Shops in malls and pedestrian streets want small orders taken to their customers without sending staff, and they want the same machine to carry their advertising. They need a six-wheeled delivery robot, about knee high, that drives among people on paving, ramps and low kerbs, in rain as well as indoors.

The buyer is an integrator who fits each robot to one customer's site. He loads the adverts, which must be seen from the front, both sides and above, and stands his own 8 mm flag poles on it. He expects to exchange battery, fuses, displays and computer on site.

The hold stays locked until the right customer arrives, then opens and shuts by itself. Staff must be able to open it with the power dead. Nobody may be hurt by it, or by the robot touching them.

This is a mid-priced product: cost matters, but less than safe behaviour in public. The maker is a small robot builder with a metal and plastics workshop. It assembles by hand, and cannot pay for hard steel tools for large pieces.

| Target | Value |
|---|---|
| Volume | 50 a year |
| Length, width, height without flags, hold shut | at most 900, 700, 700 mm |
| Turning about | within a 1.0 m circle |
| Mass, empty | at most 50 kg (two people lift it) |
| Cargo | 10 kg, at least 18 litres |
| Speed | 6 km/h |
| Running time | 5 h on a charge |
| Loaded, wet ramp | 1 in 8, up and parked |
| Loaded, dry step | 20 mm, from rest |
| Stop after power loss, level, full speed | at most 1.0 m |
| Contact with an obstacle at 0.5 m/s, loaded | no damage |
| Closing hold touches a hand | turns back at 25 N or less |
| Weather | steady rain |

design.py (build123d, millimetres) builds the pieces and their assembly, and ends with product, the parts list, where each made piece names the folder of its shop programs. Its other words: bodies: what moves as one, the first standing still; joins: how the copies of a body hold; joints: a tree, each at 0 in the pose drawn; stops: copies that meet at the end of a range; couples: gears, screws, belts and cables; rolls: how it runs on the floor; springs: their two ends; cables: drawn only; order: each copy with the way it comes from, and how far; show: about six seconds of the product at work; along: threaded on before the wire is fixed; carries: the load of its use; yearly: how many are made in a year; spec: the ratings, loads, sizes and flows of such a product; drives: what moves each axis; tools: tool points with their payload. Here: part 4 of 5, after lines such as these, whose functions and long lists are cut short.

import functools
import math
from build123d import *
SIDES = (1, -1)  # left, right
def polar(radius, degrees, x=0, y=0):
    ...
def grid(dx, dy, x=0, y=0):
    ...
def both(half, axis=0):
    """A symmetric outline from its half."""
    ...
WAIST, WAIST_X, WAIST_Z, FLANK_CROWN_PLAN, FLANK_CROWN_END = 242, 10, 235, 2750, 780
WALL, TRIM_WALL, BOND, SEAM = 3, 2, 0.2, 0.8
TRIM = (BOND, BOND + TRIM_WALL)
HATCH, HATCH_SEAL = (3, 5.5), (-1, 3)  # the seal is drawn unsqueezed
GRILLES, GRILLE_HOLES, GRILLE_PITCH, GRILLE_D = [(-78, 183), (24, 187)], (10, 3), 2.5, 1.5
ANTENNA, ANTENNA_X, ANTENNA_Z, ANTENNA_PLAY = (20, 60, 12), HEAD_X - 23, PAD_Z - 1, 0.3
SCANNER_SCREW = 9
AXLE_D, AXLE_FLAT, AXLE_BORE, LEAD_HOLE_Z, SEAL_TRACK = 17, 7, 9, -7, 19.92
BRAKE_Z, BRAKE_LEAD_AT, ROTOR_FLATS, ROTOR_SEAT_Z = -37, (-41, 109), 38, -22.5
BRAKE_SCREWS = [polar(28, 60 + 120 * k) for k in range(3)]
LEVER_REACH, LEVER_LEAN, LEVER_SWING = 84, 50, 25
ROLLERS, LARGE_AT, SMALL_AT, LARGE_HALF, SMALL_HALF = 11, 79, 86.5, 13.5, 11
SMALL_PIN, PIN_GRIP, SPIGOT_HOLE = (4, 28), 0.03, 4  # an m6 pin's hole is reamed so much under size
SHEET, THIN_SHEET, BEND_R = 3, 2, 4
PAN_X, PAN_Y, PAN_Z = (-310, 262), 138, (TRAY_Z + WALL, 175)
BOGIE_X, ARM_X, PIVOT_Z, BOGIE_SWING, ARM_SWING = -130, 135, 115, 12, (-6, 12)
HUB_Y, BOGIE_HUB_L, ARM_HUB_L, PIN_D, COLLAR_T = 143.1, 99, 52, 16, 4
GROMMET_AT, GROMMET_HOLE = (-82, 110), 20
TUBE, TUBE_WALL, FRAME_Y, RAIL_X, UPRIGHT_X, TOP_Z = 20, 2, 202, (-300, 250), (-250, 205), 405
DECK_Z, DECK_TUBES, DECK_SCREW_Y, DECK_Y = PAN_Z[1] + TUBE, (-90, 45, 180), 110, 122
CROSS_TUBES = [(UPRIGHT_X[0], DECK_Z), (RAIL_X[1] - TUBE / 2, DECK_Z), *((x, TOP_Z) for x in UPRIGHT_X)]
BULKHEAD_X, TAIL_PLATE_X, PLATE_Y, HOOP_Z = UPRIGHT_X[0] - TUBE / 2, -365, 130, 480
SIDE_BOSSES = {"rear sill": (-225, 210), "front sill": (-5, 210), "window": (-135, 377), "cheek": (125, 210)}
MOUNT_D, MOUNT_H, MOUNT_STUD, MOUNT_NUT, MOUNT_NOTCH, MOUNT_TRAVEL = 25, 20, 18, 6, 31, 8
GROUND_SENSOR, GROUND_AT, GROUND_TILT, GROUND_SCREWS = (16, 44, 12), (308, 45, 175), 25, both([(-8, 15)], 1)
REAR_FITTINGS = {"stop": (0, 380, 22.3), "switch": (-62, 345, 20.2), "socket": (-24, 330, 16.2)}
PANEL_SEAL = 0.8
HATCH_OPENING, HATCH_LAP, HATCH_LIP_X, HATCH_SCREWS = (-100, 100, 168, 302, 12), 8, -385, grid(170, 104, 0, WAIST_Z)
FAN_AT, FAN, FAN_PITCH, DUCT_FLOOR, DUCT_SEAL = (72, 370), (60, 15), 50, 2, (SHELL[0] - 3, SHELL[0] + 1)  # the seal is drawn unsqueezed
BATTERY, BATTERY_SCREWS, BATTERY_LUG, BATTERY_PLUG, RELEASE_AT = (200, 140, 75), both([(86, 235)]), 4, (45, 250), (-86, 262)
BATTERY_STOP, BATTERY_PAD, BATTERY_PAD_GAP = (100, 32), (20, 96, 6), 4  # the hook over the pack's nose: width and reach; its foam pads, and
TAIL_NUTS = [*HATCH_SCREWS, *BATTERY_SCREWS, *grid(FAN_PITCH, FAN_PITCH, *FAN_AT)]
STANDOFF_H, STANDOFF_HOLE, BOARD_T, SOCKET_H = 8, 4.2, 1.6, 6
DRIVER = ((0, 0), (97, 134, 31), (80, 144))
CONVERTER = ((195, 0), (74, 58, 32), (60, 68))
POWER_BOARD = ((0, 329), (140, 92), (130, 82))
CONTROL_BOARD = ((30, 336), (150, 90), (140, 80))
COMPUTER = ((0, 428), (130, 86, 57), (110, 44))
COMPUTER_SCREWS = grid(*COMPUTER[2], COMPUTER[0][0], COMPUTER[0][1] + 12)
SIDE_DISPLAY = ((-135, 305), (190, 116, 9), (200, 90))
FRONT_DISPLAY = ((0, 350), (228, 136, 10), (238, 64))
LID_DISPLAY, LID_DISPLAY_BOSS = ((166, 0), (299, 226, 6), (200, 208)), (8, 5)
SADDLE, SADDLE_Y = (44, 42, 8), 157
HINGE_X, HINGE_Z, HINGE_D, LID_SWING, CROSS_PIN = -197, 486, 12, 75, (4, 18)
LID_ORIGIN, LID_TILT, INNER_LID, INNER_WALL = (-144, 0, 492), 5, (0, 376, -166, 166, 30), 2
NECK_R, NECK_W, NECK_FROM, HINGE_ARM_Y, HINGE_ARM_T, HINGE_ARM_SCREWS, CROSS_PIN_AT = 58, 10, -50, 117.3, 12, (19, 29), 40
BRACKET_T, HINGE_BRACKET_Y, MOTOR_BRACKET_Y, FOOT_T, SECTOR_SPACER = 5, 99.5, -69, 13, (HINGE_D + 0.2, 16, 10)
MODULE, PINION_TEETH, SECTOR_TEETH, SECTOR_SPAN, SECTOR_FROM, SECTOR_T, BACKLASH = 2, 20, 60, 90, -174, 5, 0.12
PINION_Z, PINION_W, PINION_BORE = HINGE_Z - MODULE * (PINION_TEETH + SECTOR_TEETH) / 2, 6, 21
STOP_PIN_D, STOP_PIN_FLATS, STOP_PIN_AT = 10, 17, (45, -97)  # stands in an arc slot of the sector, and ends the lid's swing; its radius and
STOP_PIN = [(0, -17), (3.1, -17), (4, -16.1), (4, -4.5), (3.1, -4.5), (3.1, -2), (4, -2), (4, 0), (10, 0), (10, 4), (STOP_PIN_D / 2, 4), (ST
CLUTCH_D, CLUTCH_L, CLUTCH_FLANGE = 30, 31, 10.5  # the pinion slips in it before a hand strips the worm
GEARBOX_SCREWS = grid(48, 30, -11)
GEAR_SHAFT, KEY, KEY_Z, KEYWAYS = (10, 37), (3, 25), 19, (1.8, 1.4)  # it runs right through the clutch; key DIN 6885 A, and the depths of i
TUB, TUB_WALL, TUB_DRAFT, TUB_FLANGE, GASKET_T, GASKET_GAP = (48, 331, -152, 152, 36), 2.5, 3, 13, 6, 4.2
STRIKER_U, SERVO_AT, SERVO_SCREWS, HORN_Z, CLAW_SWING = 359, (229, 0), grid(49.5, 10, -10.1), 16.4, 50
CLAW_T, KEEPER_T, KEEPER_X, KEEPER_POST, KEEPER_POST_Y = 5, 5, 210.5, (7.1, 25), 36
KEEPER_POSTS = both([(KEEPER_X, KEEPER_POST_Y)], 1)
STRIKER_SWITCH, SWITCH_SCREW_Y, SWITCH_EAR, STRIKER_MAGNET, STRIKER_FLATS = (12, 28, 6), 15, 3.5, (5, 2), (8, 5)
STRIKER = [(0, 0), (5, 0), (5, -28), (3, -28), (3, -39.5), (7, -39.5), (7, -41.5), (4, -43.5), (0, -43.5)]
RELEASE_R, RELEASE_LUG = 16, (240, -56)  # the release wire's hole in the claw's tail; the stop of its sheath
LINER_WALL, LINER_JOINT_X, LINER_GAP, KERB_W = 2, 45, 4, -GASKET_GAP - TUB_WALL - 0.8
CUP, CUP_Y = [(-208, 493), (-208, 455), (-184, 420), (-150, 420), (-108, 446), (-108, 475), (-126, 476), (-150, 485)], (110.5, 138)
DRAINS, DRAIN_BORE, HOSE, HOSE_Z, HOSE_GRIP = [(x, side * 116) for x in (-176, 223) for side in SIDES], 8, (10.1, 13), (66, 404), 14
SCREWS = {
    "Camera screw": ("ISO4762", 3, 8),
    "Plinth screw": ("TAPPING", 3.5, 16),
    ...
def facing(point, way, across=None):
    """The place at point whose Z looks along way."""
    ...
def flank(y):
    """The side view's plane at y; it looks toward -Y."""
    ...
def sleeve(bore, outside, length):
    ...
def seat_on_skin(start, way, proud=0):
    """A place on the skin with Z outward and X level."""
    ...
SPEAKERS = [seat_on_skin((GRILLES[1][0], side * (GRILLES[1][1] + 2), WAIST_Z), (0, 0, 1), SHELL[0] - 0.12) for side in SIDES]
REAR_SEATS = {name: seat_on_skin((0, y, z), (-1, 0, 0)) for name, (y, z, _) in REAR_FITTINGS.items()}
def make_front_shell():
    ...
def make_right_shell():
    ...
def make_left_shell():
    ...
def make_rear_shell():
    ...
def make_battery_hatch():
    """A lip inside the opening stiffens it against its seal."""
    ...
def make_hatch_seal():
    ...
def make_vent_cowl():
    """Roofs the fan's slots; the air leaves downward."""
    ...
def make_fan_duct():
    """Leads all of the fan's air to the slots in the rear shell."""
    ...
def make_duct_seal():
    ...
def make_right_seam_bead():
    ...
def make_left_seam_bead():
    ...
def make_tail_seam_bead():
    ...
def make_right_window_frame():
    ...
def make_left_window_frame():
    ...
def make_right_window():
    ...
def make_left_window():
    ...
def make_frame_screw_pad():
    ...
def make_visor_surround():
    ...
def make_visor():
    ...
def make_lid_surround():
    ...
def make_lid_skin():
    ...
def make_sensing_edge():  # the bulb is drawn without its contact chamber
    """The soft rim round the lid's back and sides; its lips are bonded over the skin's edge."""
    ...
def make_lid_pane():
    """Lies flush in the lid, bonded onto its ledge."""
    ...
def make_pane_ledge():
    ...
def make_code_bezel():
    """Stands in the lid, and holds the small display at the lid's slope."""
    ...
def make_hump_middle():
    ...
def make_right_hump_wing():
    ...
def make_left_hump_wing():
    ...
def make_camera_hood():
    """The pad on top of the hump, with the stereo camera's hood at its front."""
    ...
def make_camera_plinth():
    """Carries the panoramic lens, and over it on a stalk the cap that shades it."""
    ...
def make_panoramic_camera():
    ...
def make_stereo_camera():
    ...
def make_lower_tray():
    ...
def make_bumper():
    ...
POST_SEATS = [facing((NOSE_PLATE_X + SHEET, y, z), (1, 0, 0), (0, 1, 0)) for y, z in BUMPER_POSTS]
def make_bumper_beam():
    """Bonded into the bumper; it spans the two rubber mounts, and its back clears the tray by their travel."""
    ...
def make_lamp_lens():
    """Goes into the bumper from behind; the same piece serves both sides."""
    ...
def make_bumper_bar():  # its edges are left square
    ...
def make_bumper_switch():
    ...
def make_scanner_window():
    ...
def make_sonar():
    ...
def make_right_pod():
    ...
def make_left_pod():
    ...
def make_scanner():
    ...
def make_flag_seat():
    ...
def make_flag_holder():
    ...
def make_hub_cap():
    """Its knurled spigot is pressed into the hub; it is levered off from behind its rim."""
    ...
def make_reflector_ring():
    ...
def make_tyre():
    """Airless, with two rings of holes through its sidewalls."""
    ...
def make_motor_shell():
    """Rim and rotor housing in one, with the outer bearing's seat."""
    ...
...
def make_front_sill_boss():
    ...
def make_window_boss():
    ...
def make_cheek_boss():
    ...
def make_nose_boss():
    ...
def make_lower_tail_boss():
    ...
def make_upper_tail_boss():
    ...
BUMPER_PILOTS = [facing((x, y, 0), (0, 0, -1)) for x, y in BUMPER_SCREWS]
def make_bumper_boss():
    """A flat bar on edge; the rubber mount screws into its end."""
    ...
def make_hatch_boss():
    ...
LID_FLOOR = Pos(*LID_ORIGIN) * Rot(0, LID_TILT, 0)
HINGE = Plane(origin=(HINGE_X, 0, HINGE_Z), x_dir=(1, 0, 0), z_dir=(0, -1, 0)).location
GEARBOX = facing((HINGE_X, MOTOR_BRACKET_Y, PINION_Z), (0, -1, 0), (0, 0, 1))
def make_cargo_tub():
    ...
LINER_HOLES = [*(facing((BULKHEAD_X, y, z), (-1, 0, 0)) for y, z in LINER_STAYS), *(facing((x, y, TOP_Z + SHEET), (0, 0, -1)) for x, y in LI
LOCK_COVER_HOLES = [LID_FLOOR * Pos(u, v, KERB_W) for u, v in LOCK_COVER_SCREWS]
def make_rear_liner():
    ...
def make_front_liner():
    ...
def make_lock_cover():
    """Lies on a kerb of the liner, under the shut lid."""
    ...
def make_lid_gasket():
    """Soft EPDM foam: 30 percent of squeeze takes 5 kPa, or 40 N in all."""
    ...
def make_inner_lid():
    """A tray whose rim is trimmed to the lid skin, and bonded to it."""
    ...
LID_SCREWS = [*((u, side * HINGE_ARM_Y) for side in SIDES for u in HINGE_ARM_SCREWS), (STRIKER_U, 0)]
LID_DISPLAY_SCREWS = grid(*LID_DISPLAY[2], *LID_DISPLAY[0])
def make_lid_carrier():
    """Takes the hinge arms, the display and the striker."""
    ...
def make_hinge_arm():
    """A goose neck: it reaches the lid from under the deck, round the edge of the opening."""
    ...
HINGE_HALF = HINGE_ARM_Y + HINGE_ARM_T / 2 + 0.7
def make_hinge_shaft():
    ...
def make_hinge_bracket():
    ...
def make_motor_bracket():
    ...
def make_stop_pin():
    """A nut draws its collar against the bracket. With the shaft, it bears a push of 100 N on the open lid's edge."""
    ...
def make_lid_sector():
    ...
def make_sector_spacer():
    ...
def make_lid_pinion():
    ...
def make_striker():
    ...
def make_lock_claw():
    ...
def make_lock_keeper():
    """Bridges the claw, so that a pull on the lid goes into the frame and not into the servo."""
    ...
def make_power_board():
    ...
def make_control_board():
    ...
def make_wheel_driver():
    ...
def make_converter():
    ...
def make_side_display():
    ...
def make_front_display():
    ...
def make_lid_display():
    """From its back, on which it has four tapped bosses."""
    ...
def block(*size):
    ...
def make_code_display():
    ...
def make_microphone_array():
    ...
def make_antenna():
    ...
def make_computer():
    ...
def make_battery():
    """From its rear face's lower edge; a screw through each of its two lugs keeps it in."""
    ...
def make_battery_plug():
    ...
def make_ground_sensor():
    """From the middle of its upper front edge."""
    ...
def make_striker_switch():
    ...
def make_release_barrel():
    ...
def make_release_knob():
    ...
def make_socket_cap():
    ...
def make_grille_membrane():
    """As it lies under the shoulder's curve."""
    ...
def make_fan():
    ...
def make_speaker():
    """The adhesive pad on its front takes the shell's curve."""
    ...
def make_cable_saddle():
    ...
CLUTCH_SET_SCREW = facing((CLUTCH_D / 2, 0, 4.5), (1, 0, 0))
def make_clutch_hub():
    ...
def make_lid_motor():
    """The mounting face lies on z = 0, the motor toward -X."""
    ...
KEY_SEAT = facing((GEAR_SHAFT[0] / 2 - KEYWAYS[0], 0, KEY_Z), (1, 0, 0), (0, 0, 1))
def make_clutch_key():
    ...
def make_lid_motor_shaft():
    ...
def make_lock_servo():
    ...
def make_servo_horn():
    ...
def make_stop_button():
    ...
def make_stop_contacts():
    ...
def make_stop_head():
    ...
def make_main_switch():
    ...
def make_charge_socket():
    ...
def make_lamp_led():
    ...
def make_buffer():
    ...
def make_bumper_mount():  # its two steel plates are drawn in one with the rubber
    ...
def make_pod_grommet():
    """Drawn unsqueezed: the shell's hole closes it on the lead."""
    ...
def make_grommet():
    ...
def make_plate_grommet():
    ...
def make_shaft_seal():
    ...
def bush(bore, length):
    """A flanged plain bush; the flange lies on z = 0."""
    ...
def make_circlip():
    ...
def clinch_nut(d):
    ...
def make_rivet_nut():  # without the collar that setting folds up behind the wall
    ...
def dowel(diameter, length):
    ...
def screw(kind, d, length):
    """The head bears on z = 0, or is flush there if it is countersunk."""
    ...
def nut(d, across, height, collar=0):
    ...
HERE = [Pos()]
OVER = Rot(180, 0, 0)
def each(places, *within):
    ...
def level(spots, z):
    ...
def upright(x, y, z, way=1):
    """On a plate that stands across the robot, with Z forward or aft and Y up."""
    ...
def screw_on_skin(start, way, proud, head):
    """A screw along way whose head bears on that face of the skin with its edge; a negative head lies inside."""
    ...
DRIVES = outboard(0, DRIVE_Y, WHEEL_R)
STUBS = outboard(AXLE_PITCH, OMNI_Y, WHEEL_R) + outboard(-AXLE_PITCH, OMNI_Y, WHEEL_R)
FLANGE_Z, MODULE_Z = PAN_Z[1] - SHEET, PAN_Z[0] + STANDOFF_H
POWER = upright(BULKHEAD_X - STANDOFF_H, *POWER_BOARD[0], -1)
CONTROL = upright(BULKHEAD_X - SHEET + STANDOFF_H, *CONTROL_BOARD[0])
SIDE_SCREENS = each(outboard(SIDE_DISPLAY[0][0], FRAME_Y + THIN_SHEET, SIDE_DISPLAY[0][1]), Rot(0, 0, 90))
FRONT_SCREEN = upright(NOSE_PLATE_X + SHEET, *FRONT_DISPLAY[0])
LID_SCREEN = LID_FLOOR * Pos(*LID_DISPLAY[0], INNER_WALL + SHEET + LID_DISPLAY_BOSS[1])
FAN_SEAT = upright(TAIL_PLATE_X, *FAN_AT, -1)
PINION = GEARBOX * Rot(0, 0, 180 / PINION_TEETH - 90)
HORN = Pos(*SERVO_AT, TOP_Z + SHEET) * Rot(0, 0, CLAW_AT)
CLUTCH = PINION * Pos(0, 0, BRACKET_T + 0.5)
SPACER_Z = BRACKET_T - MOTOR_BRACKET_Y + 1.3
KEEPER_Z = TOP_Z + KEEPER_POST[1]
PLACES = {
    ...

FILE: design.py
    **{f"{name.capitalize()} boss": [seat[0] for seat in seats] for name, seats in BOSSES.items()},
    "Boss screw": [seat[0] * Pos(0, 0, -THIN_SHEET if name in SIDE_BOSSES else -SHEET) * OVER for name, seats in BOSSES.items() if name != "hatch" for seat in seats],
    "Hatch screw": [screw_on_skin((0, y, z), (-1, 0, 0), HATCH[1], 7) for y, z in HATCH_SCREWS],
    "Bumper screw": each(POST_SEATS, *each(BUMPER_PILOTS, Pos(0, 0, SHEET))),
    **dict.fromkeys(("Sensor shelf", "Ground sensor"), [GROUND]),
    "Sensor screw": each([GROUND], *level(GROUND_SCREWS, SHEET)),
    "Liner screw": each(LINER_HOLES, Pos(0, 0, SHEET)),
    "Drain hose": level(DRAINS, HOSE_Z[0]),
    "Grille membrane": [seat_on_skin((x, side * y, WAIST_Z), (0, 0, 1), TRIM[0] - 0.1) for side in SIDES for x, y in GRILLES],
    "Hinge magnet": [HINGE * Pos(0, 0, HINGE_HALF)],
    "Hinge encoder": [HINGE * Pos(0, 0, CUP_Y[1] + LINER_WALL)],
    "Striker switch": [Pos(KEEPER_X, 0, TOP_Z + SHEET)],
    "Striker switch screw": [Pos(KEEPER_X, SWITCH_SCREW_Y, TOP_Z + SHEET + SWITCH_EAR)],
    **dict.fromkeys(("Release barrel", "Release knob"), [upright(TAIL_PLATE_X, *RELEASE_AT, -1)]),
    "Hinge bracket": [flank(HINGE_BRACKET_Y).location],
    "Motor bracket": [flank(MOTOR_BRACKET_Y).location],
    "Hinge bush": [HINGE * Pos(0, 0, -HINGE_BRACKET_Y) * OVER, HINGE * Pos(0, 0, BRACKET_T - MOTOR_BRACKET_Y)],
    "Hinge shaft": [HINGE * Rot(0, 0, CROSS_PIN_AT)],
    "Stop pin": [HINGE * Pos(*polar(*STOP_PIN_AT), BRACKET_T - MOTOR_BRACKET_Y)],
    "Stop pin nut": [HINGE * Pos(*polar(*STOP_PIN_AT), -MOTOR_BRACKET_Y) * OVER],
    "Hinge arm": [HINGE * Pos(0, 0, -side * HINGE_ARM_Y) for side in SIDES],
    "Cross pin": [HINGE * Pos(*polar(-CROSS_PIN[1] / 2, CROSS_PIN_AT), -side * HINGE_ARM_Y) * Rot(0, 0, CROSS_PIN_AT) * Rot(0, 90, 0) for side in SIDES],
    "Sector spacer": each([HINGE], Pos(0, 0, SPACER_Z), Pos(0, 0, HINGE_ARM_T / 2 - HINGE_ARM_Y)),
    "Lid sector": [HINGE * Pos(0, 0, SPACER_Z + SECTOR_SPACER[2]) * Rot(0, 0, SECTOR_FROM)],
    "Clutch hub": [CLUTCH],
    "Clutch screw": [CLUTCH * CLUTCH_SET_SCREW * Pos(0, 0, KEY_SEAT.position.X + KEY[0] + SCREWS["Clutch screw"][2] - CLUTCH_D / 2)],
    "Clutch key": [PINION * KEY_SEAT],
    "Lid pinion": [CLUTCH * Pos(0, 0, CLUTCH_FLANGE)],
    "Clutch nut": [CLUTCH * Pos(0, 0, CLUTCH_FLANGE + PINION_W)],
    "Lid motor": [GEARBOX],
    "Lid motor shaft": [PINION],
    "Lid motor screw": each([GEARBOX], *level(GEARBOX_SCREWS, BRACKET_T - 0.02)),
    "Inner lid": [LID_FLOOR],
    "Lid carrier": [LID_FLOOR * Pos(0, 0, INNER_WALL)],
    "Lid gasket": [LID_FLOOR * Pos(0, 0, -GASKET_T)],
    "Lid screw": each([LID_FLOOR], *level(LID_SCREWS[:-1], INNER_WALL + SHEET)),
    "Striker screw": [LID_FLOOR * Pos(STRIKER_U, 0, INNER_WALL + SHEET)],
    "Striker": [LID_FLOOR * Pos(STRIKER_U, 0)],
    "Striker magnet": [LID_FLOOR * Pos(STRIKER_U, 0, STRIKER[-1][1])],
    "Lock cover": [LID_FLOOR * Pos(0, 0, KERB_W)],
    "Lock cover screw": each(LOCK_COVER_HOLES, Pos(0, 0, THIN_SHEET)),
    "Lock servo": [SERVO],
    "Servo screw": each([SERVO], *level(SERVO_SCREWS, 2.5)),
    "Servo horn": [HORN],
    "Lock claw": [HORN * Pos(0, 0, HORN_Z)],
    "Claw screw": each([HORN], *level(both([(7, 0)]), HORN_Z + CLAW_T)),
    "Keeper standoff": level(KEEPER_POSTS, TOP_Z),
    "Lock keeper": [Pos(KEEPER_X, 0, KEEPER_Z)],
    "Keeper screw": level(KEEPER_POSTS, KEEPER_Z + KEEPER_T),
    "Wheel driver": [Pos(*DRIVER[0], MODULE_Z)],
    "Converter": [Pos(*CONVERTER[0], MODULE_Z)],
    "Power board": [POWER],
    "Power board screw": each([POWER], *level(grid(*POWER_BOARD[2]), BOARD_T)),
    "Pan standoff": level(PAN_STANDOFFS, PAN_Z[0]),
    "Module screw": level(PAN_STANDOFFS, MODULE_Z + BOARD_T),
    "Control board": [CONTROL],
    "Board standoff": each([CONTROL], *level(grid(*CONTROL_BOARD[2]), -STANDOFF_H)) + each([POWER], *level(grid(*POWER_BOARD[2]), -STANDOFF_H)),
    "Board screw": each([CONTROL], *level(grid(*CONTROL_BOARD[2]), BOARD_T)),
    "Lid display": [LID_SCREEN],
    "Lid display screw": each([LID_FLOOR], *each(level(LID_DISPLAY_SCREWS, 0), OVER)),
    "Side display": SIDE_SCREENS,
    "Display nut": each(SIDE_SCREENS, *each(level(grid(*SIDE_DISPLAY[2]), -THIN_SHEET), OVER)),
    "Front display": [FRONT_SCREEN],
    "Display screw": [place for seats, unit in ((SIDE_SCREENS, SIDE_DISPLAY), ([FRONT_SCREEN], FRONT_DISPLAY)) for place in each(seats, *level(grid(*unit[2]), BOARD_T))],
    "Computer": [upright(BULKHEAD_X - SHEET, *COMPUTER[0], -1)],
    "Computer screw": [upright(BULKHEAD_X, y, z) for y, z in COMPUTER_SCREWS],
    "Antenna": [Pos(ANTENNA_X, 0, ANTENNA_Z)],
    "Fan": [FAN_SEAT],
    "Fan screw": each([FAN_SEAT], *level(grid(FAN_PITCH, FAN_PITCH), FAN[1] + DUCT_FLOOR)),
    "Tail nut": [upright(TAIL_PLATE_X + SHEET, y, z) for y, z in TAIL_NUTS],
    "Speaker": each(SPEAKERS, OVER),
    "Cable saddle": [
        *(Pos(x, side * SADDLE_Y, top) for x, top in CROSS_TUBES[1:3] for side in SIDES),
        *(Pos(GROMMET_AT[0], side * 85, PAN_Z[0] + SHEET) * Rot(0, 0, 90) for side in SIDES),
        Pos(DECK_TUBES[1], 10, PAN_Z[1]) * OVER],
    "Battery": [Pos(TAIL_PLATE_X, 0, DECK_Z + THIN_SHEET)],
    "Battery screw": [upright(TAIL_PLATE_X - BATTERY_LUG, y, z, -1) for y, z in BATTERY_SCREWS],
    "Battery pad": [Pos(BATTERY_STOP_X - BATTERY_STOP[1] + BATTERY_PAD[0] / 2 + 2, 0, BATTERY_STOP_Z) * OVER, facing((BATTERY_STOP_X, 0, DECK_Z + BATTERY_PAD[0]), (-1, 0, 0), (0, 0, 1))],
    "Battery plug": [upright(TAIL_PLATE_X - BATTERY_LUG, *BATTERY_PLUG, -1)],
    **dict.fromkeys(("Stop button", "Stop head", "Stop contacts"), [REAR_SEATS["stop"] * Pos(0, 0, PANEL_SEAL)]),
    **{f"{name.capitalize()} seal": [seat] for name, seat in REAR_SEATS.items()},
    "Stop nut": [REAR_SEATS["stop"] * Pos(0, 0, -WALL - 0.12) * OVER],
    "Main switch": [REAR_SEATS["switch"] * Pos(0, 0, PANEL_SEAL)],
    "Switch nut": [REAR_SEATS["switch"] * Pos(0, 0, -WALL - 0.1) * OVER],
    "Charge socket": [REAR_SEATS["socket"] * Pos(0, 0, -WALL - 0.05)],
    "Socket nut": [REAR_SEATS["socket"] * Pos(0, 0, PANEL_SEAL)],
    "Socket cap": [REAR_SEATS["socket"] * Pos(0, 0, PANEL_SEAL + 2)],
}


def placed(piece, name):
    """Pieces that are drawn where they stand have no entry."""
    return [place * piece for place in PLACES.get(name, HERE)]


if __name__ == "__main__":
    assembly = Compound(children=[
        *placed(make_front_shell(), "Front shell"),  # Front shell
        *placed(make_right_shell(), "Right shell"),  # Right shell
        *placed(make_left_shell(), "Left shell"),  # Left shell
        *placed(make_rear_shell(), "Rear shell"),  # Rear shell
        *placed(make_battery_hatch(), "Battery hatch"),  # Battery hatch
        *placed(make_right_window_frame(), "Right window frame"),  # Right window frame
        *placed(make_left_window_frame(), "Left window frame"),  # Left window frame
        *placed(make_right_window(), "Right window"),  # Right window
        *placed(make_left_window(), "Left window"),  # Left window
        *placed(make_visor_surround(), "Visor surround"),  # Visor surround
        *placed(make_visor(), "Visor"),  # Visor
        *placed(make_lid_surround(), "Lid surround"),  # Lid surround
        *placed(make_lid_skin(), "Lid skin"),  # Lid skin
        *placed(make_lid_pane(), "Lid pane"),  # Lid pane
        *placed(make_code_bezel(), "Code bezel"),  # Code bezel
        *placed(make_hump_middle(), "Hump middle"),  # Hump middle
        *placed(make_right_hump_wing(), "Right hump wing"),  # Right hump wing
        *placed(make_left_hump_wing(), "Left hump wing"),  # Left hump wing
        *placed(make_camera_hood(), "Camera hood"),  # Camera hood
        *placed(make_camera_plinth(), "Camera plinth"),  # Camera plinth
        *placed(make_lower_tray(), "Lower tray"),  # Lower tray
        *placed(make_bumper(), "Bumper"),  # Bumper
        *placed(make_lamp_lens(), "Lamp lens"),  # Lamp lens
        *placed(make_bumper_bar(), "Bumper bar"),  # Bumper bar
        *placed(make_scanner_window(), "Scanner window"),  # Scanner window
        *placed(make_right_pod(), "Right pod"),  # Right pod
        *placed(make_left_pod(), "Left pod"),  # Left pod
        *placed(make_flag_seat(), "Flag seat"),  # Flag seat
        *placed(make_flag_holder(), "Flag holder"),  # Flag holder
        *placed(make_hub_cap(), "Hub cap"),  # Hub cap
        *placed(make_reflector_ring(), "Reflector ring"),  # Reflector ring
        *placed(make_motor_shell(), "Motor shell"),  # Motor shell
        *placed(make_motor_cover(), "Motor cover"),  # Motor cover
        *placed(make_motor_axle(), "Motor axle"),  # Motor axle
        *placed(make_stub_axle(), "Stub axle"),  # Stub axle
        *placed(make_large_roller(), "Large roller"),  # Large roller
        *placed(make_small_roller(), "Small roller"),  # Small roller
        *placed(make_large_core(), "Large core"),  # Large core
        *placed(make_small_core(), "Small core"),  # Small core
        *placed(make_large_roller_pin(), "Large roller pin"),  # Large roller pin
        *placed(make_roller_fork(), "Roller fork"),  # Roller fork
        *placed(make_omni_hub(), "Omni hub"),  # Omni hub
        *placed(make_fork_ring(), "Fork ring"),  # Fork ring
        *placed(make_bearing_spacer(), "Bearing spacer"),  # Bearing spacer
        *placed(make_chassis_pan(), "Chassis pan"),  # Chassis pan
        *placed(make_cross_bar(), "Cross bar"),  # Cross bar
        *placed(make_bogie_pin(), "Bogie pin"),  # Bogie pin
        *placed(make_arm_pin(), "Arm pin"),  # Arm pin
        *placed(make_bogie_hub(), "Bogie hub"),  # Bogie hub
        *placed(make_arm_hub(), "Arm hub"),  # Arm hub
        *placed(make_pivot_cap(), "Pivot cap"),  # Pivot cap
        *placed(make_bogie_beam(), "Bogie beam"),  # Bogie beam
        *placed(make_front_arm(), "Front arm"),  # Front arm
        *placed(make_axle_clamp(), "Axle clamp"),  # Axle clamp
        *placed(make_arm_spring(), "Arm spring"),  # Arm spring
        *placed(make_spring_seat(), "Spring seat"),  # Spring seat
        *placed(make_lower_rail(), "Lower rail"),  # Lower rail
        *placed(make_top_rail(), "Top rail"),  # Top rail
        *placed(make_upright(), "Upright"),  # Upright
        *placed(make_cross_tube(), "Cross tube"),  # Cross tube
        *placed(make_deck_tube(), "Deck tube"),  # Deck tube
        *placed(make_deck(), "Deck"),  # Deck
        *placed(make_side_plate(), "Side plate"),  # Side plate
        *placed(make_bulkhead(), "Bulkhead"),  # Bulkhead
        *placed(make_camera_hoop(), "Camera hoop"),  # Camera hoop
        *placed(make_nose_plate(), "Nose plate"),  # Nose plate
        *placed(make_scanner_shelf(), "Scanner shelf"),  # Scanner shelf
        *placed(make_battery_tray(), "Battery tray"),  # Battery tray
        *placed(make_rear_sill_boss(), "Rear sill boss"),  # Rear sill boss
        *placed(make_front_sill_boss(), "Front sill boss"),  # Front sill boss
        *placed(make_window_boss(), "Window boss"),  # Window boss
        *placed(make_cheek_boss(), "Cheek boss"),  # Cheek boss
        *placed(make_nose_boss(), "Nose boss"),  # Nose boss
        *placed(make_lower_tail_boss(), "Lower tail boss"),  # Lower tail boss
        *placed(make_upper_tail_boss(), "Upper tail boss"),  # Upper tail boss
        *placed(make_bumper_boss(), "Bumper boss"),  # Bumper boss
        *placed(make_hatch_boss(), "Hatch boss"),  # Hatch boss
        *placed(make_cargo_tub(), "Cargo tub"),  # Cargo tub
        *placed(make_lid_gasket(), "Lid gasket"),  # Lid gasket
        *placed(make_inner_lid(), "Inner lid"),  # Inner lid
        *placed(make_lid_carrier(), "Lid carrier"),  # Lid carrier
        *placed(make_hinge_arm(), "Hinge arm"),  # Hinge arm
        *placed(make_hinge_shaft(), "Hinge shaft"),  # Hinge shaft
        *placed(make_hinge_bracket(), "Hinge bracket"),  # Hinge bracket
        *placed(make_motor_bracket(), "Motor bracket"),  # Motor bracket
        *placed(make_lid_sector(), "Lid sector"),  # Lid sector
        *placed(make_lid_pinion(), "Lid pinion"),  # Lid pinion
        *placed(make_striker(), "Striker"),  # Striker
        *placed(make_lock_claw(), "Lock claw"),  # Lock claw
        *placed(make_lock_keeper(), "Lock keeper"),  # Lock keeper
        *placed(make_sector_spacer(), "Sector spacer"),  # Sector spacer
        *placed(make_axle_washer(), "Axle washer"),  # Axle washer
        *placed(make_brake_carrier(), "Brake carrier"),  # Brake carrier
        *placed(make_frame_screw_pad(), "Frame screw pad"),  # Frame screw pad
        *placed(make_rear_liner(), "Rear liner"),  # Rear liner
        *placed(make_front_liner(), "Front liner"),  # Front liner
        *placed(make_pane_ledge(), "Pane ledge"),  # Pane ledge
        *placed(make_vent_cowl(), "Vent cowl"),  # Vent cowl
        *placed(make_sensor_shelf(), "Sensor shelf"),  # Sensor shelf
        *placed(make_stop_pin(), "Stop pin"),  # Stop pin
        *placed(make_bogie_spring(), "Bogie spring"),  # Bogie spring
        *placed(make_nose_rib(), "Nose rib"),  # Nose rib
        *placed(make_bumper_beam(), "Bumper beam"),  # Bumper beam
        *placed(make_battery_stop(), "Battery stop"),  # Battery stop
        *placed(make_fan_duct(), "Fan duct"),  # Fan duct
        *placed(make_lock_cover(), "Lock cover"),  # Lock cover
        *placed(make_power_board(), "Power board"),  # Power board
        *placed(make_control_board(), "Control board"),  # Control board
        *placed(make_tyre(), "Tyre"),  # Tyre
        *placed(make_motor_stator(), "Motor stator"),  # Motor stator
        *placed(make_motor_rotor(), "Motor rotor"),  # Motor rotor
        *placed(make_encoder_ring(), "Encoder ring"),  # Encoder ring
        *placed(make_encoder_board(), "Encoder board"),  # Encoder board
        *placed(make_shaft_seal(), "Shaft seal"),  # Shaft seal
        *placed(make_circlip(), "Circlip"),  # Circlip
        *placed(make_buffer(), "Buffer"),  # Buffer
        *placed(make_grommet(), "Grommet"),  # Grommet
        *placed(make_plate_grommet(), "Plate grommet"),  # Plate grommet
        *placed(make_panoramic_camera(), "Panoramic camera"),  # Panoramic camera
        *placed(make_stereo_camera(), "Stereo camera"),  # Stereo camera
        *placed(make_bumper_switch(), "Bumper switch"),  # Bumper switch
        *placed(make_sonar(), "Sonar"),  # Sonar
        *placed(make_scanner(), "Scanner"),  # Scanner
        *placed(make_lamp_led(), "Lamp LED"),  # Lamp LED
        *placed(make_wheel_driver(), "Wheel driver"),  # Wheel driver
        *placed(make_converter(), "Converter"),  # Converter
        *placed(make_side_display(), "Side display"),  # Side display
        *placed(make_front_display(), "Front display"),  # Front display
        *placed(make_lid_display(), "Lid display"),  # Lid display
        *placed(make_code_display(), "Code display"),  # Code display
        *placed(make_microphone_array(), "Microphone array"),  # Microphone array
        *placed(make_antenna(), "Antenna"),  # Antenna
        *placed(make_computer(), "Computer"),  # Computer
        *placed(make_battery(), "Battery"),  # Battery
        *placed(make_fan(), "Fan"),  # Fan
        *placed(make_speaker(), "Speaker"),  # Speaker
        *placed(make_lid_motor(), "Lid motor"),  # Lid motor
        *placed(make_lid_motor_shaft(), "Lid motor shaft"),  # Lid motor shaft
        *placed(make_lock_servo(), "Lock servo"),  # Lock servo
        *placed(make_servo_horn(), "Servo horn"),  # Servo horn
        *placed(make_stop_button(), "Stop button"),  # Stop button
        *placed(make_stop_contacts(), "Stop contacts"),  # Stop contacts
        *placed(make_stop_head(), "Stop head"),  # Stop head
        *placed(make_main_switch(), "Main switch"),  # Main switch
        *placed(make_charge_socket(), "Charge socket"),  # Charge socket
        *placed(make_parking_brake(), "Parking brake"),  # Parking brake
        *placed(make_brake_rotor(), "Brake rotor"),  # Brake rotor
        *placed(make_brake_lever(), "Brake lever"),  # Brake lever
        *placed(make_clutch_hub(), "Clutch hub"),  # Clutch hub
        *placed(make_clutch_key(), "Clutch key"),  # Clutch key
        *placed(make_brake_seal(), "Brake seal"),  # Brake seal
        *placed(make_bumper_mount(), "Bumper mount"),  # Bumper mount
        *placed(make_sensing_edge(), "Sensing edge"),  # Sensing edge
        *placed(make_duct_seal(), "Duct seal"),  # Duct seal
        *placed(make_pod_grommet(), "Pod grommet"),  # Pod grommet
        *placed(block(*BATTERY_PAD), "Battery pad"),  # Battery pad
        *placed(dowel(*STRIKER_MAGNET), "Striker magnet"),  # Striker magnet
        *placed(nut(8, 13, 6.8, 2.4), "Stop pin nut"),  # Stop pin nut
        *placed(make_cable_saddle(), "Cable saddle"),  # Cable saddle
        *placed(make_rivet_nut(), "Rivet nut"),  # Rivet nut
        *placed(make_hatch_seal(), "Hatch seal"),  # Hatch seal
        *placed(make_left_seam_bead(), "Left seam bead"),  # Left seam bead
        *placed(make_right_seam_bead(), "Right seam bead"),  # Right seam bead
        *placed(make_tail_seam_bead(), "Tail seam bead"),  # Tail seam bead
        *placed(make_battery_plug(), "Battery plug"),  # Battery plug
        *placed(make_ground_sensor(), "Ground sensor"),  # Ground sensor
        *placed(make_striker_switch(), "Striker switch"),  # Striker switch
        *placed(make_release_barrel(), "Release barrel"),  # Release barrel
        *placed(make_release_knob(), "Release knob"),  # Release knob
        *placed(make_socket_cap(), "Socket cap"),  # Socket cap
        *placed(make_grille_membrane(), "Grille membrane"),  # Grille membrane
        *placed(sleeve(*HOSE, HOSE_Z[1] - HOSE_Z[0]), "Drain hose"),  # Drain hose
        *placed(dowel(10, 12), "Hinge magnet"),  # Hinge magnet
        *placed(block(24, 16, 7), "Hinge encoder"),  # Hinge encoder
        *placed(sleeve(22.2, 29.5, PANEL_SEAL), "Stop seal"),  # Stop seal
        *placed(sleeve(20.2, 24, PANEL_SEAL), "Switch seal"),  # Switch seal
        *placed(sleeve(16.2, 21, PANEL_SEAL), "Socket seal"),  # Socket seal
        *placed(sleeve(6.4, 18, 1.6), "Flag washer"),  # Flag washer
        *placed(sleeve(22, 29, 6), "Stop nut"),  # Stop nut
        *placed(nut(20, 24, 4), "Switch nut"),  # Switch nut
        *placed(nut(16, 18, 2), "Socket nut"),  # Socket nut
        *placed(sleeve(15, 20.4, 9), "Shell bearing inner"),  # Shell bearing inner
        *placed(sleeve(21, 32, 9), "Shell bearing outer"),  # Shell bearing outer
        *placed(sleeve(15, 20.4, 9), "Omni bearing inner"),  # Omni bearing inner
        *placed(sleeve(21, 32, 9), "Omni bearing outer"),  # Omni bearing outer
        *placed(sleeve(20, 25, 9), "Cover bearing inner"),  # Cover bearing inner
        *placed(sleeve(25.5, 37, 9), "Cover bearing outer"),  # Cover bearing outer
        *placed(bush(PIN_D, 12), "Pivot bush"),  # Pivot bush
        *placed(bush(HINGE_D, 7), "Hinge bush"),  # Hinge bush
        *placed(dowel(*SMALL_PIN), "Small roller pin"),  # Small roller pin
        *placed(dowel(*CROSS_PIN), "Cross pin"),  # Cross pin
        *placed(sleeve(20, CLUTCH_D, 13), "Clutch nut"),  # Clutch nut
        *placed(sleeve(7.6, AXLE_BORE - 0.1, 10), "Axle sleeve"),  # Axle sleeve
        *placed(sleeve(7.1, 7.9, 5), "Lead sleeve"),  # Lead sleeve
        *placed(sleeve(5.3, 15, 1), "Tray washer"),  # Tray washer
        *placed(sleeve(5.1, 16, 2), "Sealing washer"),  # Sealing washer
        *placed(nut(10, 16, 8.4, 3), "Axle nut"),  # Axle nut
        *placed(clinch_nut(5), "Clinch nut"),  # Clinch nut
        *placed(clinch_nut(5), "Tray nut"),  # Tray nut
        *placed(clinch_nut(6), "Buffer nut"),  # Buffer nut
        *placed(clinch_nut(4), "Tail nut"),  # Tail nut
        *placed(clinch_nut(3), "Display nut"),  # Display nut
        *placed(sleeve(4, *KEEPER_POST), "Keeper standoff"),  # Keeper standoff
        *placed(sleeve(3, STANDOFF_HOLE, STANDOFF_H), "Pan standoff"),  # Pan standoff
        *placed(sleeve(3, STANDOFF_HOLE, STANDOFF_H), "Board standoff"),  # Board standoff
        *placed(screw(*SCREWS["Camera screw"]), "Camera screw"),  # Camera screw
        *placed(screw(*SCREWS["Plinth screw"]), "Plinth screw"),  # Plinth screw
        *placed(screw(*SCREWS["Hump screw"]), "Hump screw"),  # Hump screw
        *placed(screw(*SCREWS["Scanner screw"]), "Scanner screw"),  # Scanner screw
        *placed(screw(*SCREWS["Pod screw"]), "Pod screw"),  # Pod screw
        *placed(screw(*SCREWS["Flag screw"]), "Flag screw"),  # Flag screw
        *placed(screw(*SCREWS["Window frame screw"]), "Window frame screw"),  # Window frame screw
        *placed(screw(*SCREWS["Cover screw"]), "Cover screw"),  # Cover screw
        *placed(screw(*SCREWS["Fork ring screw"]), "Fork ring screw"),  # Fork ring screw
        *placed(screw(*SCREWS["Pivot screw"]), "Pivot screw"),  # Pivot screw
        *placed(screw(*SCREWS["Clamp screw"]), "Clamp screw"),  # Clamp screw
        *placed(screw(*SCREWS["Frame bolt"]), "Frame bolt"),  # Frame bolt
        *placed(screw(*SCREWS["Tray screw"]), "Tray screw"),  # Tray screw
        *placed(screw(*SCREWS["Deck screw"]), "Deck screw"),  # Deck screw
        *placed(screw(*SCREWS["Tub screw"]), "Tub screw"),  # Tub screw
        *placed(screw(*SCREWS["Boss screw"]), "Boss screw"),  # Boss screw
        *placed(screw(*SCREWS["Hatch screw"]), "Hatch screw"),  # Hatch screw
        *placed(screw(*SCREWS["Clutch screw"]), "Clutch screw"),  # Clutch screw
        *placed(screw(*SCREWS["Lid motor screw"]), "Lid motor screw"),  # Lid motor screw
        *placed(screw(*SCREWS["Lid screw"]), "Lid screw"),  # Lid screw
        *placed(screw(*SCREWS["Striker screw"]), "Striker screw"),  # Striker screw
        *placed(screw(*SCREWS["Servo screw"]), "Servo screw"),  # Servo screw
        *placed(screw(*SCREWS["Claw screw"]), "Claw screw"),  # Claw screw
        *placed(screw(*SCREWS["Keeper screw"]), "Keeper screw"),  # Keeper screw
        *placed(screw(*SCREWS["Module screw"]), "Module screw"),  # Module screw
        *placed(screw(*SCREWS["Board screw"]), "Board screw"),  # Board screw
        *placed(screw(*SCREWS["Display screw"]), "Display screw"),  # Display screw
        *placed(screw(*SCREWS["Computer screw"]), "Computer screw"),  # Computer screw
        *placed(screw(*SCREWS["Fan screw"]), "Fan screw"),  # Fan screw
        *placed(screw(*SCREWS["Battery screw"]), "Battery screw"),  # Battery screw
        *placed(screw(*SCREWS["Bumper screw"]), "Bumper screw"),  # Bumper screw
        *placed(screw(*SCREWS["Liner screw"]), "Liner screw"),  # Liner screw
        *placed(screw(*SCREWS["Sensor screw"]), "Sensor screw"),  # Sensor screw
        *placed(screw(*SCREWS["Striker switch screw"]), "Striker switch screw"),  # Striker switch screw
        *placed(screw(*SCREWS["Power board screw"]), "Power board screw"),  # Power board screw
        *placed(screw(*SCREWS["Brake screw"]), "Brake screw"),  # Brake screw
        *placed(screw(*SCREWS["Carrier screw"]), "Carrier screw"),  # Carrier screw
        *placed(screw(*SCREWS["Lid display screw"]), "Lid display screw"),  # Lid display screw
        *placed(screw(*SCREWS["Lock cover screw"]), "Lock cover screw"),  # Lock cover screw
        *placed(screw(*SCREWS["Bumper beam screw"]), "Bumper beam screw"),  # Bumper beam screw
    ])

# ---------------------------------------------------------------- parts list

ALUMINIUM, PLATE, PROFILE, STEEL = "aluminium 6061-T6", "aluminium 5052-H32", "aluminium 6063-T6", "steel C45"
SILVER, BLACK, WHITE, GREEN, RUBBER = "silver paint", "black plastic", "white plastic", "#7fd033 plastic", "black rubber"

MADE = [  # material, finish, pieces
    ("ABS", SILVER, ["Front shell", "Right shell", "Left shell", "Rear shell"]),
    ("ABS", BLACK, ["Right window frame", "Left window frame", "Visor surround", "Lid surround", "Lower tray", "Bumper", "Inner lid", *(f"{name.capitalize()} boss" for name in BOSSES), "Bumper boss", "Frame screw pad", "Lock cover"]),
    ("ABS", "dark grey plastic", ["Cargo tub"]),
    ("PC", "smoked clear", ["Right window", "Left window", "Visor", "Lid pane", "Pane ledge"]),
    ("PC", BLACK, ["Lid skin", "Scanner window"]),
    ("PA12", SILVER, ["Hump middle", "Right hump wing", "Left hump wing", "Battery hatch", "Vent cowl"]),
    ("PA12", "black paint", ["Rear liner", "Front liner"]),
    ("PA12", BLACK, ["Bumper beam", "Fan duct"]),
    ("PA12", WHITE, ["Camera hood", "Camera plinth", "Right pod", "Left pod"]),
    ("resin", GREEN, ["Code bezel"]),
    ("resin", "clear", ["Lamp lens"]),
    ("acrylic", GREEN, ["Reflector ring"]),
    ("rubber EPDM", RUBBER, ["Bumper bar"]),
    ("foam", RUBBER, ["Lid gasket"]),
    ("TPU", RUBBER, ["Large roller", "Small roller"]),
    ("PA6", BLACK, ["Large core", "Small core"]),
    (ALUMINIUM, "aluminium", ["Flag seat", "Flag holder", "Hub cap", "Cross bar", "Hinge arm", "Spring seat", "Bearing spacer", "Sector spacer"]),
    ("aluminium 7075-T6", "black anodised", ["Axle clamp"]),
    (ALUMINIUM, "black anodised", ["Motor shell", "Motor cover", "Bogie hub", "Arm hub", "Pivot cap", "Bogie beam", "Front arm", "Brake carrier"]),
    (PROFILE, "aluminium", ["Roller fork", "Omni hub"]),
    (PROFILE, "black paint", ["Lower rail", "Top rail", "Upright", "Cross tube", "Deck tube"]),
    (PLATE, "aluminium", ["Fork ring", "Chassis pan", "Deck", "Lid carrier"]),
    (PLATE, "black paint", ["Side plate", "Bulkhead", "Camera hoop", "Nose plate", "Nose rib", "Scanner shelf", "Sensor shelf", "Battery tray", "Battery stop", "Hinge bracket", "Motor bracket"]),
    (STEEL, "zinc steel", ["Motor axle", "Stub axle", "Axle washer", "Lid pinion"]),
    (STEEL, "nickel", ["Bogie pin", "Arm pin", "Stop pin"]),
    ("structural steel S355", "nickel", ["Hinge shaft", "Lid sector"]),
    ("stainless steel 303", "stainless steel", ["Striker", "Large roller pin"]),
    ("stainless steel 304", "stainless steel", ["Lock claw", "Lock keeper"]),
    ("spring steel", "zinc steel", ["Arm spring", "Bogie spring"]),
    ("FR4", "green", ["Power board", "Control board"]),
]


def thread(d, pitch, start, end, male=False, at=(0, 0)):
    return {"male": male, "d": d, "pitch": pitch, "from": [*at, start], "to": [*at, end]}


def unit(name, material, finish, grams, **more):
    return {"bought": name, "material": material, "finish": finish, "grams": grams, **more}


HUB_MOTOR = "frameless outer-rotor hub motor 114 x 20, 36 V 200 W, 5 N m, 13 N m peak at 10 A, Hall sensors"
ENCODER_KIT = "magnetic encoder ring 38 x 50 and reader board, 5 V, 4096 steps"
LID_MOTOR = "self-locking worm gear motor 12 V 10 rpm, 3.5 N m at 1.2 A, 58 x 40, keyed shaft 10 x 37 in two ball bearings"
HINGE_ENCODER = "touchless absolute magnetic encoder with its magnet, potted, 5 V, 4096 steps"
RELEASE = "push-pull wire control with knob and M6 panel barrel, sheath 4 mm"
SLIP_CLUTCH = "friction torque limiter 30 x 31, bore 10 with keyway, with disc springs, set to 5 N m"
PARKING_BRAKE = "enclosed spring-applied friction brake 96 x 17, IP65 housing, 5 N m, 24 V 12 W, held off with 3 W, with a latching hand release and its monitoring contact, 48 V"
LOCK_SERVO = "metal-gear servo with a disc horn and position feedback, 5 V 2 A, 0.8 N m"
STOP = "latching emergency stop button M22, 2 NC, 48 V 3 A"
MAIN_SWITCH = "key switch M20, on-off, 48 V 1 A"
SOCKET = "charging socket GX16, 3 pins, 48 V 7 A"
PIECES = {
    **{name: {"folder": name.lower().replace(" ", "_"), "material": material, "finish": finish} for material, finish, names in MADE for name in names},
    **{name: {"bought": f"{kind} {d}x{length}" if kind == "TAPPING" else f"{kind} M{d}x{length} with nylon patch"} for name, (kind, d, length) in SCREWS.items()},
    "Tyre": unit("airless honeycomb tyre 210 x 50", "rubber", RUBBER, 880),
    "Motor stator": unit(HUB_MOTOR, "electrical steel and copper", "copper", 780),
    "Motor rotor": unit(HUB_MOTOR, "steel and NdFeB", "steel", 310),
    "Encoder ring": unit(ENCODER_KIT, "ferrite", BLACK, 5),
    "Encoder board": unit(ENCODER_KIT, "FR4", "green", 8),
    "Parking brake": unit(PARKING_BRAKE, "zinc steel", "blackened steel", 580, threads=[thread(4, 0.7, BRAKE_Z, BRAKE_Z + 7, at=at) for at in BRAKE_SCREWS]),
    "Brake seal": unit("V-ring seal V-95A, nbr", "rubber NBR", RUBBER, 10),
    "Brake rotor": unit(PARKING_BRAKE, "stainless steel", "blackened steel", 75),
    "Brake lever": unit(PARKING_BRAKE, "zinc steel", "blackened steel", 42),
    "Axle sleeve": unit("cable sleeve 9 mm", "PVC", BLACK, 0.2),
    "Lead sleeve": unit("cable sleeve 8 mm", "PVC", BLACK, 0.1),
    "Cable saddle": unit("self-adhesive cable saddle 40 x 38, with its tie", "pa6", WHITE, 3),
    "Shaft seal": unit("rotary shaft seal 20 x 30 x 7, type A, nbr", "rubber NBR", RUBBER, 6),
    "Circlip": unit("bore circlip DIN 472 32 x 1.2, groove 33.7 x 1.3", "spring steel", "blackened steel", 2.3, flexible=True),
    "Buffer": unit("rubber bump stop 20 x 20, 70 Shore A, with stud M6 x 10", "rubber", RUBBER, 12, threads=[thread(6, 1, 0, 10, True)]),
    "Grommet": unit("push-in cable grommet 20 x 14 for 3 mm sheet", "rubber", RUBBER, 2.2, flexible=True),
    "Plate grommet": unit("push-in cable grommet 20 x 14 for 2 mm sheet", "rubber", RUBBER, 2, flexible=True),
    "Pod grommet": unit("split sealing grommet 14 x 3 for 3 mm sheet, EPDM", "rubber EPDM", RUBBER, 2, flexible=True),
    "Bumper mount": unit("rubber buffer mount 25 x 20 M6, stud 18 mm and tapped hole", "rubber", RUBBER, 28.5, threads=[thread(6, 1, 0, -MOUNT_STUD, True), thread(6, 1, MOUNT_H, MOUNT_H - MOUNT_NUT)]),
    "Panoramic camera": unit("panoramic USB camera, 220 degree lens, 5 V 1 W", "glass and aluminium", BLACK, 45),
    "Stereo camera": unit("stereo USB camera 96 mm, 5 V 2.5 W", "aluminium", BLACK, 70, threads=[thread(3, 0.5, 0, 6, at=at) for at in both([(22.5, 0)])]),
    "Bumper switch": unit("self-adhesive pressure switch strip 250 x 24 with 8.2 kohm end resistor, 12 V 0.1 A", "PVC", BLACK, 15),
    "Sensing edge": unit("miniature anti-pinch switch strip 9 x 4.6 for a 3 mm edge, 1.1 m, trips at 20 N, with 8.2 kohm end resistor, 24 V 10 mA", "rubber EPDM", RUBBER, 32),
    "Sonar": unit("sealed ultrasonic range sensor 18 mm, 5 V 0.1 W", "aluminium and ABS", SILVER, 12),
    "Scanner": unit("miniature outdoor laser scanner 28 mm under a sealed optical dome, IP65, USB, 5 V 1 W", "PC", BLACK, 25, threads=[thread(3, 0.5, 0, 5, at=at) for at in both([(SCANNER_SCREW, 0)])]),
    "Lamp LED": unit("white LED 5 mm on a lead, 3 V 20 mA", "epoxy", "clear", 0.3),
    "Ground sensor": unit("time-of-flight depth camera, 70 x 60 degrees, USB, 5 V 1 W", "aluminium", BLACK, 18, threads=[thread(3, 0.5, 0, -6, at=at) for at in GROUND_SCREWS]),
    "Striker switch": unit("flat Hall proximity sensor 12 x 28, either pole, on at 12 to 18 mT, PNP, 12 V 0.1 W", "pbt, glass-filled", BLACK, 4),
    "Striker magnet": {"bought": "MAGNET {}x{}".format(*STRIKER_MAGNET)},
    "Hinge encoder": unit(HINGE_ENCODER, "pbt, glass-filled", BLACK, 5),
    "Hinge magnet": unit(HINGE_ENCODER, "stainless steel", "stainless steel", 7),
    "Release barrel": unit(RELEASE, "brass", "nickel", 5, threads=[thread(6, 1, -20, 0, True)]),
    "Release knob": unit(RELEASE, "pa6", "red plastic", 3),
    "Battery plug": unit("angled battery plug XT60, 60 V 30 A", "pa6", "yellow plastic", 9),
    "Socket cap": unit("rubber cap for a GX16 socket", "rubber EPDM", RUBBER, 2),
    "Hatch seal": unit("self-adhesive EPDM foam tape 6 x 4", "foam", RUBBER, 2),
    "Duct seal": unit("self-adhesive EPDM foam tape 3 x 4", "foam", RUBBER, 0.4),
    "Battery pad": unit("self-adhesive firm EPDM foam pad 96 x 20 x 6 with a sliding film", "foam", RUBBER, 1.7),
    "Grille membrane": unit("self-adhesive water-repellent acoustic membrane 28 x 8, polyester", "PET", BLACK, 0.1, flexible=True),
    "Drain hose": unit("drain hose 10 x 13", "PVC", BLACK, 22),
    **{f"{name} seam bead": unit(f"polyurethane sealant for the {name.lower()} seam", "polyurethane rubber", "dark grey rubber", grams) for name, grams in (("Left", 1), ("Right", 1), ("Tail", 3))},
    "Wheel driver": unit("two-channel hub servo driver, 36 V, 2 x 15 A, CAN, with stop input and two brake outputs", "aluminium", "black paint", 420),
    "Converter": unit("step-down converter 36 V to 12 V, 15 A", "aluminium", "aluminium", 280),
    "Side display": unit("LCD module 8 inch, USB, 12 V 4 W", "glass and steel", "#2c2a6b plastic", 220),
    "Front display": unit("LCD module 10 inch, USB, 12 V 6 W", "glass and steel", "#2c2a6b plastic", 320),
    "Lid display": unit("LCD module 14 inch, rear mounting, USB, 12 V 10 W", "glass and steel", "#4f6f8c plastic", 520, threads=[thread(3, 0.5, -LID_DISPLAY_BOSS[1], 1, at=at) for at in grid(*LID_DISPLAY[2])]),
    "Code display": unit("LCD module 1.8 inch, 3.3 V 0.2 W", "glass", "#2f6fd0 plastic", 8),
    "Microphone array": unit("USB array of four waterproof microphones, 5 V 0.5 W", "FR4", BLACK, 6),
    "Antenna": unit("self-adhesive LTE, Wi-Fi and satellite antenna", "ABS", BLACK, 22),
    "Computer": unit("vision computer with radio, inertial unit and heat sink, 12 V 30 W", "aluminium", "black paint", 750, threads=[thread(4, 0.7, 0, 9, at=(y, z - COMPUTER[0][1])) for y, z in COMPUTER_SCREWS]),
    "Battery": unit("lithium-ion battery 36 V 14 Ah 504 Wh with protection board, fuse and thermistor", "PC-ABS V0", "dark grey plastic", 3300),
    "Fan": unit("fan 60 mm, 12 V 1.6 W", "pbt, glass-filled", BLACK, 41),
    "Speaker": unit("waterproof box loudspeaker 30 x 11 with a side port, 8 ohm 1 W", "ABS", BLACK, 4),
    "Lid motor": unit(LID_MOTOR, "zinc alloy", "zinc alloy", 400, threads=[thread(4, 0.7, 0, -8, at=at) for at in GEARBOX_SCREWS]),
    "Lid motor shaft": unit(LID_MOTOR, "steel", "steel", 42),
    "Clutch key": unit("parallel key DIN6885 A 3 x 3 x 25, steel C45", STEEL, "steel", 1.7),
    "Clutch hub": unit(SLIP_CLUTCH, "zinc steel", "zinc steel", 88, threads=[thread(20, 1, CLUTCH_FLANGE + PINION_W, CLUTCH_L, True), {"male": False, "d": 4, "pitch": 0.7, "from": [*CLUTCH_SET_SCREW.position], "to": [*(CLUTCH_SET_SCREW * Pos(0, 0, -10)).position]}]),
    "Clutch nut": unit(SLIP_CLUTCH, "zinc steel", "zinc steel", 38, threads=[thread(20, 1, 0, 13)]),
    "Lock servo": unit(LOCK_SERVO, "pa6, glass-filled", BLACK, 54),
    "Servo horn": unit(LOCK_SERVO, "aluminium", "aluminium", 3, threads=[thread(3, 0.5, HORN_Z, HORN_Z - 3, at=at) for at in both([(7, 0)])]),
    "Stop button": unit(STOP, "pa6", "yellow plastic", 14, threads=[thread(22, 1.5, -13, -0.5, True)]),
    "Stop head": unit(STOP, "pa6", "red plastic", 14),
    "Stop nut": unit(STOP, "pa6", "grey plastic", 4, threads=[thread(22, 1.5, 0, 6)]),
    "Stop contacts": unit(STOP, "pa6", "grey plastic", 28),
    "Main switch": unit(MAIN_SWITCH, "zinc alloy", "nickel", 45, threads=[thread(20, 1, -14, -0.5, True)]),  # drawn without its key
    "Switch nut": unit(MAIN_SWITCH, "brass", "nickel", 6, threads=[thread(20, 1, 0, 4)]),
    "Charge socket": unit(SOCKET, "zinc alloy", "nickel", 12, threads=[thread(16, 1, 0, 11.5, True)]),
    "Socket nut": unit(SOCKET, "brass", "nickel", 1.4, threads=[thread(16, 1, 0, 2)]),
    **{f"{name.capitalize()} seal": unit(f"flat rubber washer for an M{hole:.0f} panel fitting", "rubber NBR", RUBBER, 0.2) for name, (_, _, hole) in REAR_FITTINGS.items()},
    **{f"{name} bearing {ring}": {"bought": "BEARING 6002"} for name in ("Shell", "Omni") for ring in ("inner", "outer")},
    **{f"Cover bearing {ring}": unit("deep-groove ball bearing 6904-2RS, 20 x 37 x 9", "bearing steel 100Cr6", "steel", grams) for ring, grams in (("inner", 12), ("outer", 25))},
    "Pivot bush": unit("flanged plain bush 16 x 18 x 12, flange 24, plastic", "pa6", "grey plastic", 1.2),
    "Hinge bush": unit("flanged plain bush 12 x 14 x 7, flange 20, plastic", "pa6", "grey plastic", 0.7),
    "Small roller pin": unit("parallel pin 4 m6 x 28, stainless A4, ISO 2338", "stainless steel 316", "stainless steel", 2.8),
    "Cross pin": unit("hardened dowel pin 4 m6 x 18, stainless C1, ISO 8734", "stainless steel 420", "stainless steel", 1.8),
    "Flag washer": unit("large washer 6.4 x 18 x 1.6", "stainless steel", "stainless steel", 2.8),
    "Tray washer": unit("large or penny washer ISO7093 M5, 15 x 1, zinc steel", "zinc steel", "zinc steel", 1.2),  # its screw takes 1.5 N m
    "Sealing washer": unit("washer 5.1 x 16 with a bonded EPDM face", "stainless steel", "stainless steel", 1.6),
    "Rivet nut": unit("blind rivet nut M5, flat head, sheet 0.5-3, steel", "zinc steel", "zinc steel", 1.96, threads=[thread(5, 0.8, -6.5, -12)]),
    "Axle nut": {"bought": "ISO7040 M10"},
    "Stop pin nut": {"bought": "ISO7040 M8"},
    **{f"{name} nut": {"bought": f"CLINCH M{d}"} for name, d in (("Clinch", 5), ("Tray", 5), ("Buffer", 6), ("Tail", 4), ("Display", 3))},
    "Keeper standoff": {"bought": f"STANDOFF M4x{KEEPER_POST[1]}"},
    **{f"{name} standoff": {"bought": "STANDOFF M3x8"} for name in ("Pan", "Board")},
}
PIECES["Cross bar"]["threads"] = [thread(12, 1.75, side * CROSS_BAR_HALF, side * (CROSS_BAR_HALF - 27)) for side in SIDES]
PIECES["Bogie pin"]["threads"] = PIECES["Arm pin"]["threads"] = [thread(12, 1.75, -26, -6, True)]
PIECES["Stop pin"]["threads"] = [thread(8, 1.25, STOP_PIN[0][1], STOP_PIN[3][1], True)]

# ---------------------------------------------------------------- bodies, joins and joints


def copies(*names):
    return [f"{name}-{k + 1}" for name in names for k in range(len(PLACES.get(name, HERE)))]


def share(k, among, *names):
    """The copies that fall to the k-th of so many like units."""
    return [copy for name in names for n, copy in enumerate(copies(name)) if n * among // len(copies(name)) == k]


def place_of(copy):
    name, number = copy.rsplit("-", 1)
    return PLACES.get(name, HERE)[int(number) - 1]


def xyz(vector):
    return [round(v, 4) for v in Vector(vector)]


def axis_of(copy):
    return place_of(copy).z_axis.direction


def joined(how, first, second):
    """Each copy of the longer list with the copy of the other that it falls to."""
    a, b = (copies(names) if isinstance(names, str) else names for names in (first, second))
    count = max(len(a), len(b))
    return [[a[k * len(a) // count], b[k * len(b) // count], how] for k in range(count)]


def hinge(name, on, place, **more):
    return {"name": name, "type": "hinge", "on": on, "moves": name, "at": xyz(place.position), "axis": xyz(place.z_axis.direction), **more}


HANDS = ("left", "right")
CORNERS = [f"{end} {hand}" for end in ("front", "rear") for hand in HANDS]
CARRIERS = [f"{hand} {link}" for link in ("arm", "bogie") for hand in HANDS]
ROLLER_BODIES = [(size, n) for size in ("Large", "Small") for n in range(1, len(CORNERS) * ROLLERS + 1)]
ON_STUB = ("Stub axle", "Omni bearing inner", "Bearing spacer", "Axle washer", "Axle nut")
ON_BEAM = ("Axle clamp", "Clamp screw")
FORE, AFT, LEFT, RIGHT, ABOVE, BELOW = (Vector(way) * side for way in ((1, 0, 0), (0, 1, 0), (0, 0, 1)) for side in SIDES)
RELEASE_STROKE = round(RELEASE_R * math.sin(math.radians(CLAW_SWING)), 1)
LID_UP = LID_FLOOR.z_axis.direction

BODIES = {
    "frame": ["Chassis pan-1"],
    **{f"{hand} bogie": share(k, 2, "Bogie beam", "Bogie hub", "Motor axle", "Motor stator", "Encoder board", "Shell bearing inner", "Cover bearing inner", "Axle sleeve", "Lead sleeve", "Parking brake", "Brake seal", "Brake carrier", "Brake screw", "Carrier screw") + share(k, 4, "Pivot bush") + share(k + 2, 8, "Spring seat") + share(k + 2, 4, *ON_STUB) + share(k, 6, *ON_BEAM) + share(k + 4, 6, *ON_BEAM) for k, hand in enumerate(HANDS)},
    **{f"{hand} arm": share(k, 2, "Front arm", "Arm hub") + share(k + 2, 4, "Pivot bush") + share(k, 8, "Spring seat") + share(k, 4, *ON_STUB) + share(k + 2, 6, *ON_BEAM) for k, hand in enumerate(HANDS)},
    **{f"{hand} drive wheel": share(k, 2, "Motor shell", "Motor cover", "Brake rotor", "Cover screw", "Motor rotor", "Encoder ring", "Shell bearing outer", "Cover bearing outer", "Shaft seal", "Tyre") + share(k, 6, "Hub cap", "Reflector ring") for k, hand in enumerate(HANDS)},
    **{f"{hand} brake lever": share(k, 2, "Brake lever") for k, hand in enumerate(HANDS)},
    **{f"{corner} wheel": share(k, 4, "Omni hub", "Roller fork", "Large roller pin", "Small roller pin", "Fork ring", "Fork ring screw", "Omni bearing outer", "Circlip") + share(k + 2, 6, "Hub cap", "Reflector ring") for k, corner in enumerate(CORNERS)},
    **{f"{size.lower()} roller {n}": [f"{size} core-{n}", f"{size} roller-{n}"] for size, n in ROLLER_BODIES},
    "lid": copies("Hinge shaft", "Lid sector", "Sector spacer", "Hinge arm", "Cross pin", "Inner lid", "Lid carrier", "Lid gasket", "Lid screw", "Striker", "Striker magnet", "Striker screw", "Lid display", "Lid display screw", "Lid skin", "Sensing edge", "Lid pane", "Pane ledge", "Hinge magnet", "Code bezel", "Code display"),
    "lid pinion": copies("Lid motor shaft", "Clutch key", "Clutch hub", "Clutch screw", "Lid pinion", "Clutch nut"),
    "lock": copies("Servo horn", "Lock claw", "Claw screw"),
    "stop head": copies("Stop head"),
    "release knob": copies("Release knob"),
}
JOINTS = [
    *(hinge(f"{hand} bogie", "frame", place_of(f"Bogie beam-{k + 1}"), range=[-BOGIE_SWING, BOGIE_SWING], holds_by="load") for k, hand in enumerate(HANDS)),
    *(hinge(f"{hand} arm", "frame", place_of(f"Front arm-{k + 1}"), range=list(ARM_SWING)) for k, hand in enumerate(HANDS)),
    *(hinge(f"{hand} drive wheel", f"{hand} bogie", facing(place.position, LEFT)) for hand, place in zip(HANDS, DRIVES)),
    *(hinge(f"{hand} brake lever", f"{hand} bogie", facing(DRIVES[k].position, LEFT), range=[0, LEVER_SWING], holds_by=share(k, 2, "Parking brake", "Brake lever")) for k, hand in enumerate(HANDS)),
    *(hinge(f"{corner} wheel", carrier, facing(place.position, LEFT)) for corner, carrier, place in zip(CORNERS, CARRIERS, STUBS)),
    *(hinge(f"{size.lower()} roller {n}", f"{CORNERS[(n - 1) // ROLLERS]} wheel", place_of(f"{size} core-{n}")) for size, n in ROLLER_BODIES),
    hinge("lock", "frame", HORN * OVER, range=[0, CLAW_SWING]),
    hinge("lid", "frame", HINGE, range=[0, LID_SWING], after={"lock": CLAW_SWING}),
    hinge("lid pinion", "frame", GEARBOX),
    {**hinge("stop head", "frame", REAR_SEATS["stop"] * OVER, range=[0, 5]), "type": "slide"},
    {**hinge("release knob", "frame", place_of("Release knob-1"), range=[0, RELEASE_STROKE]), "type": "slide"},
]
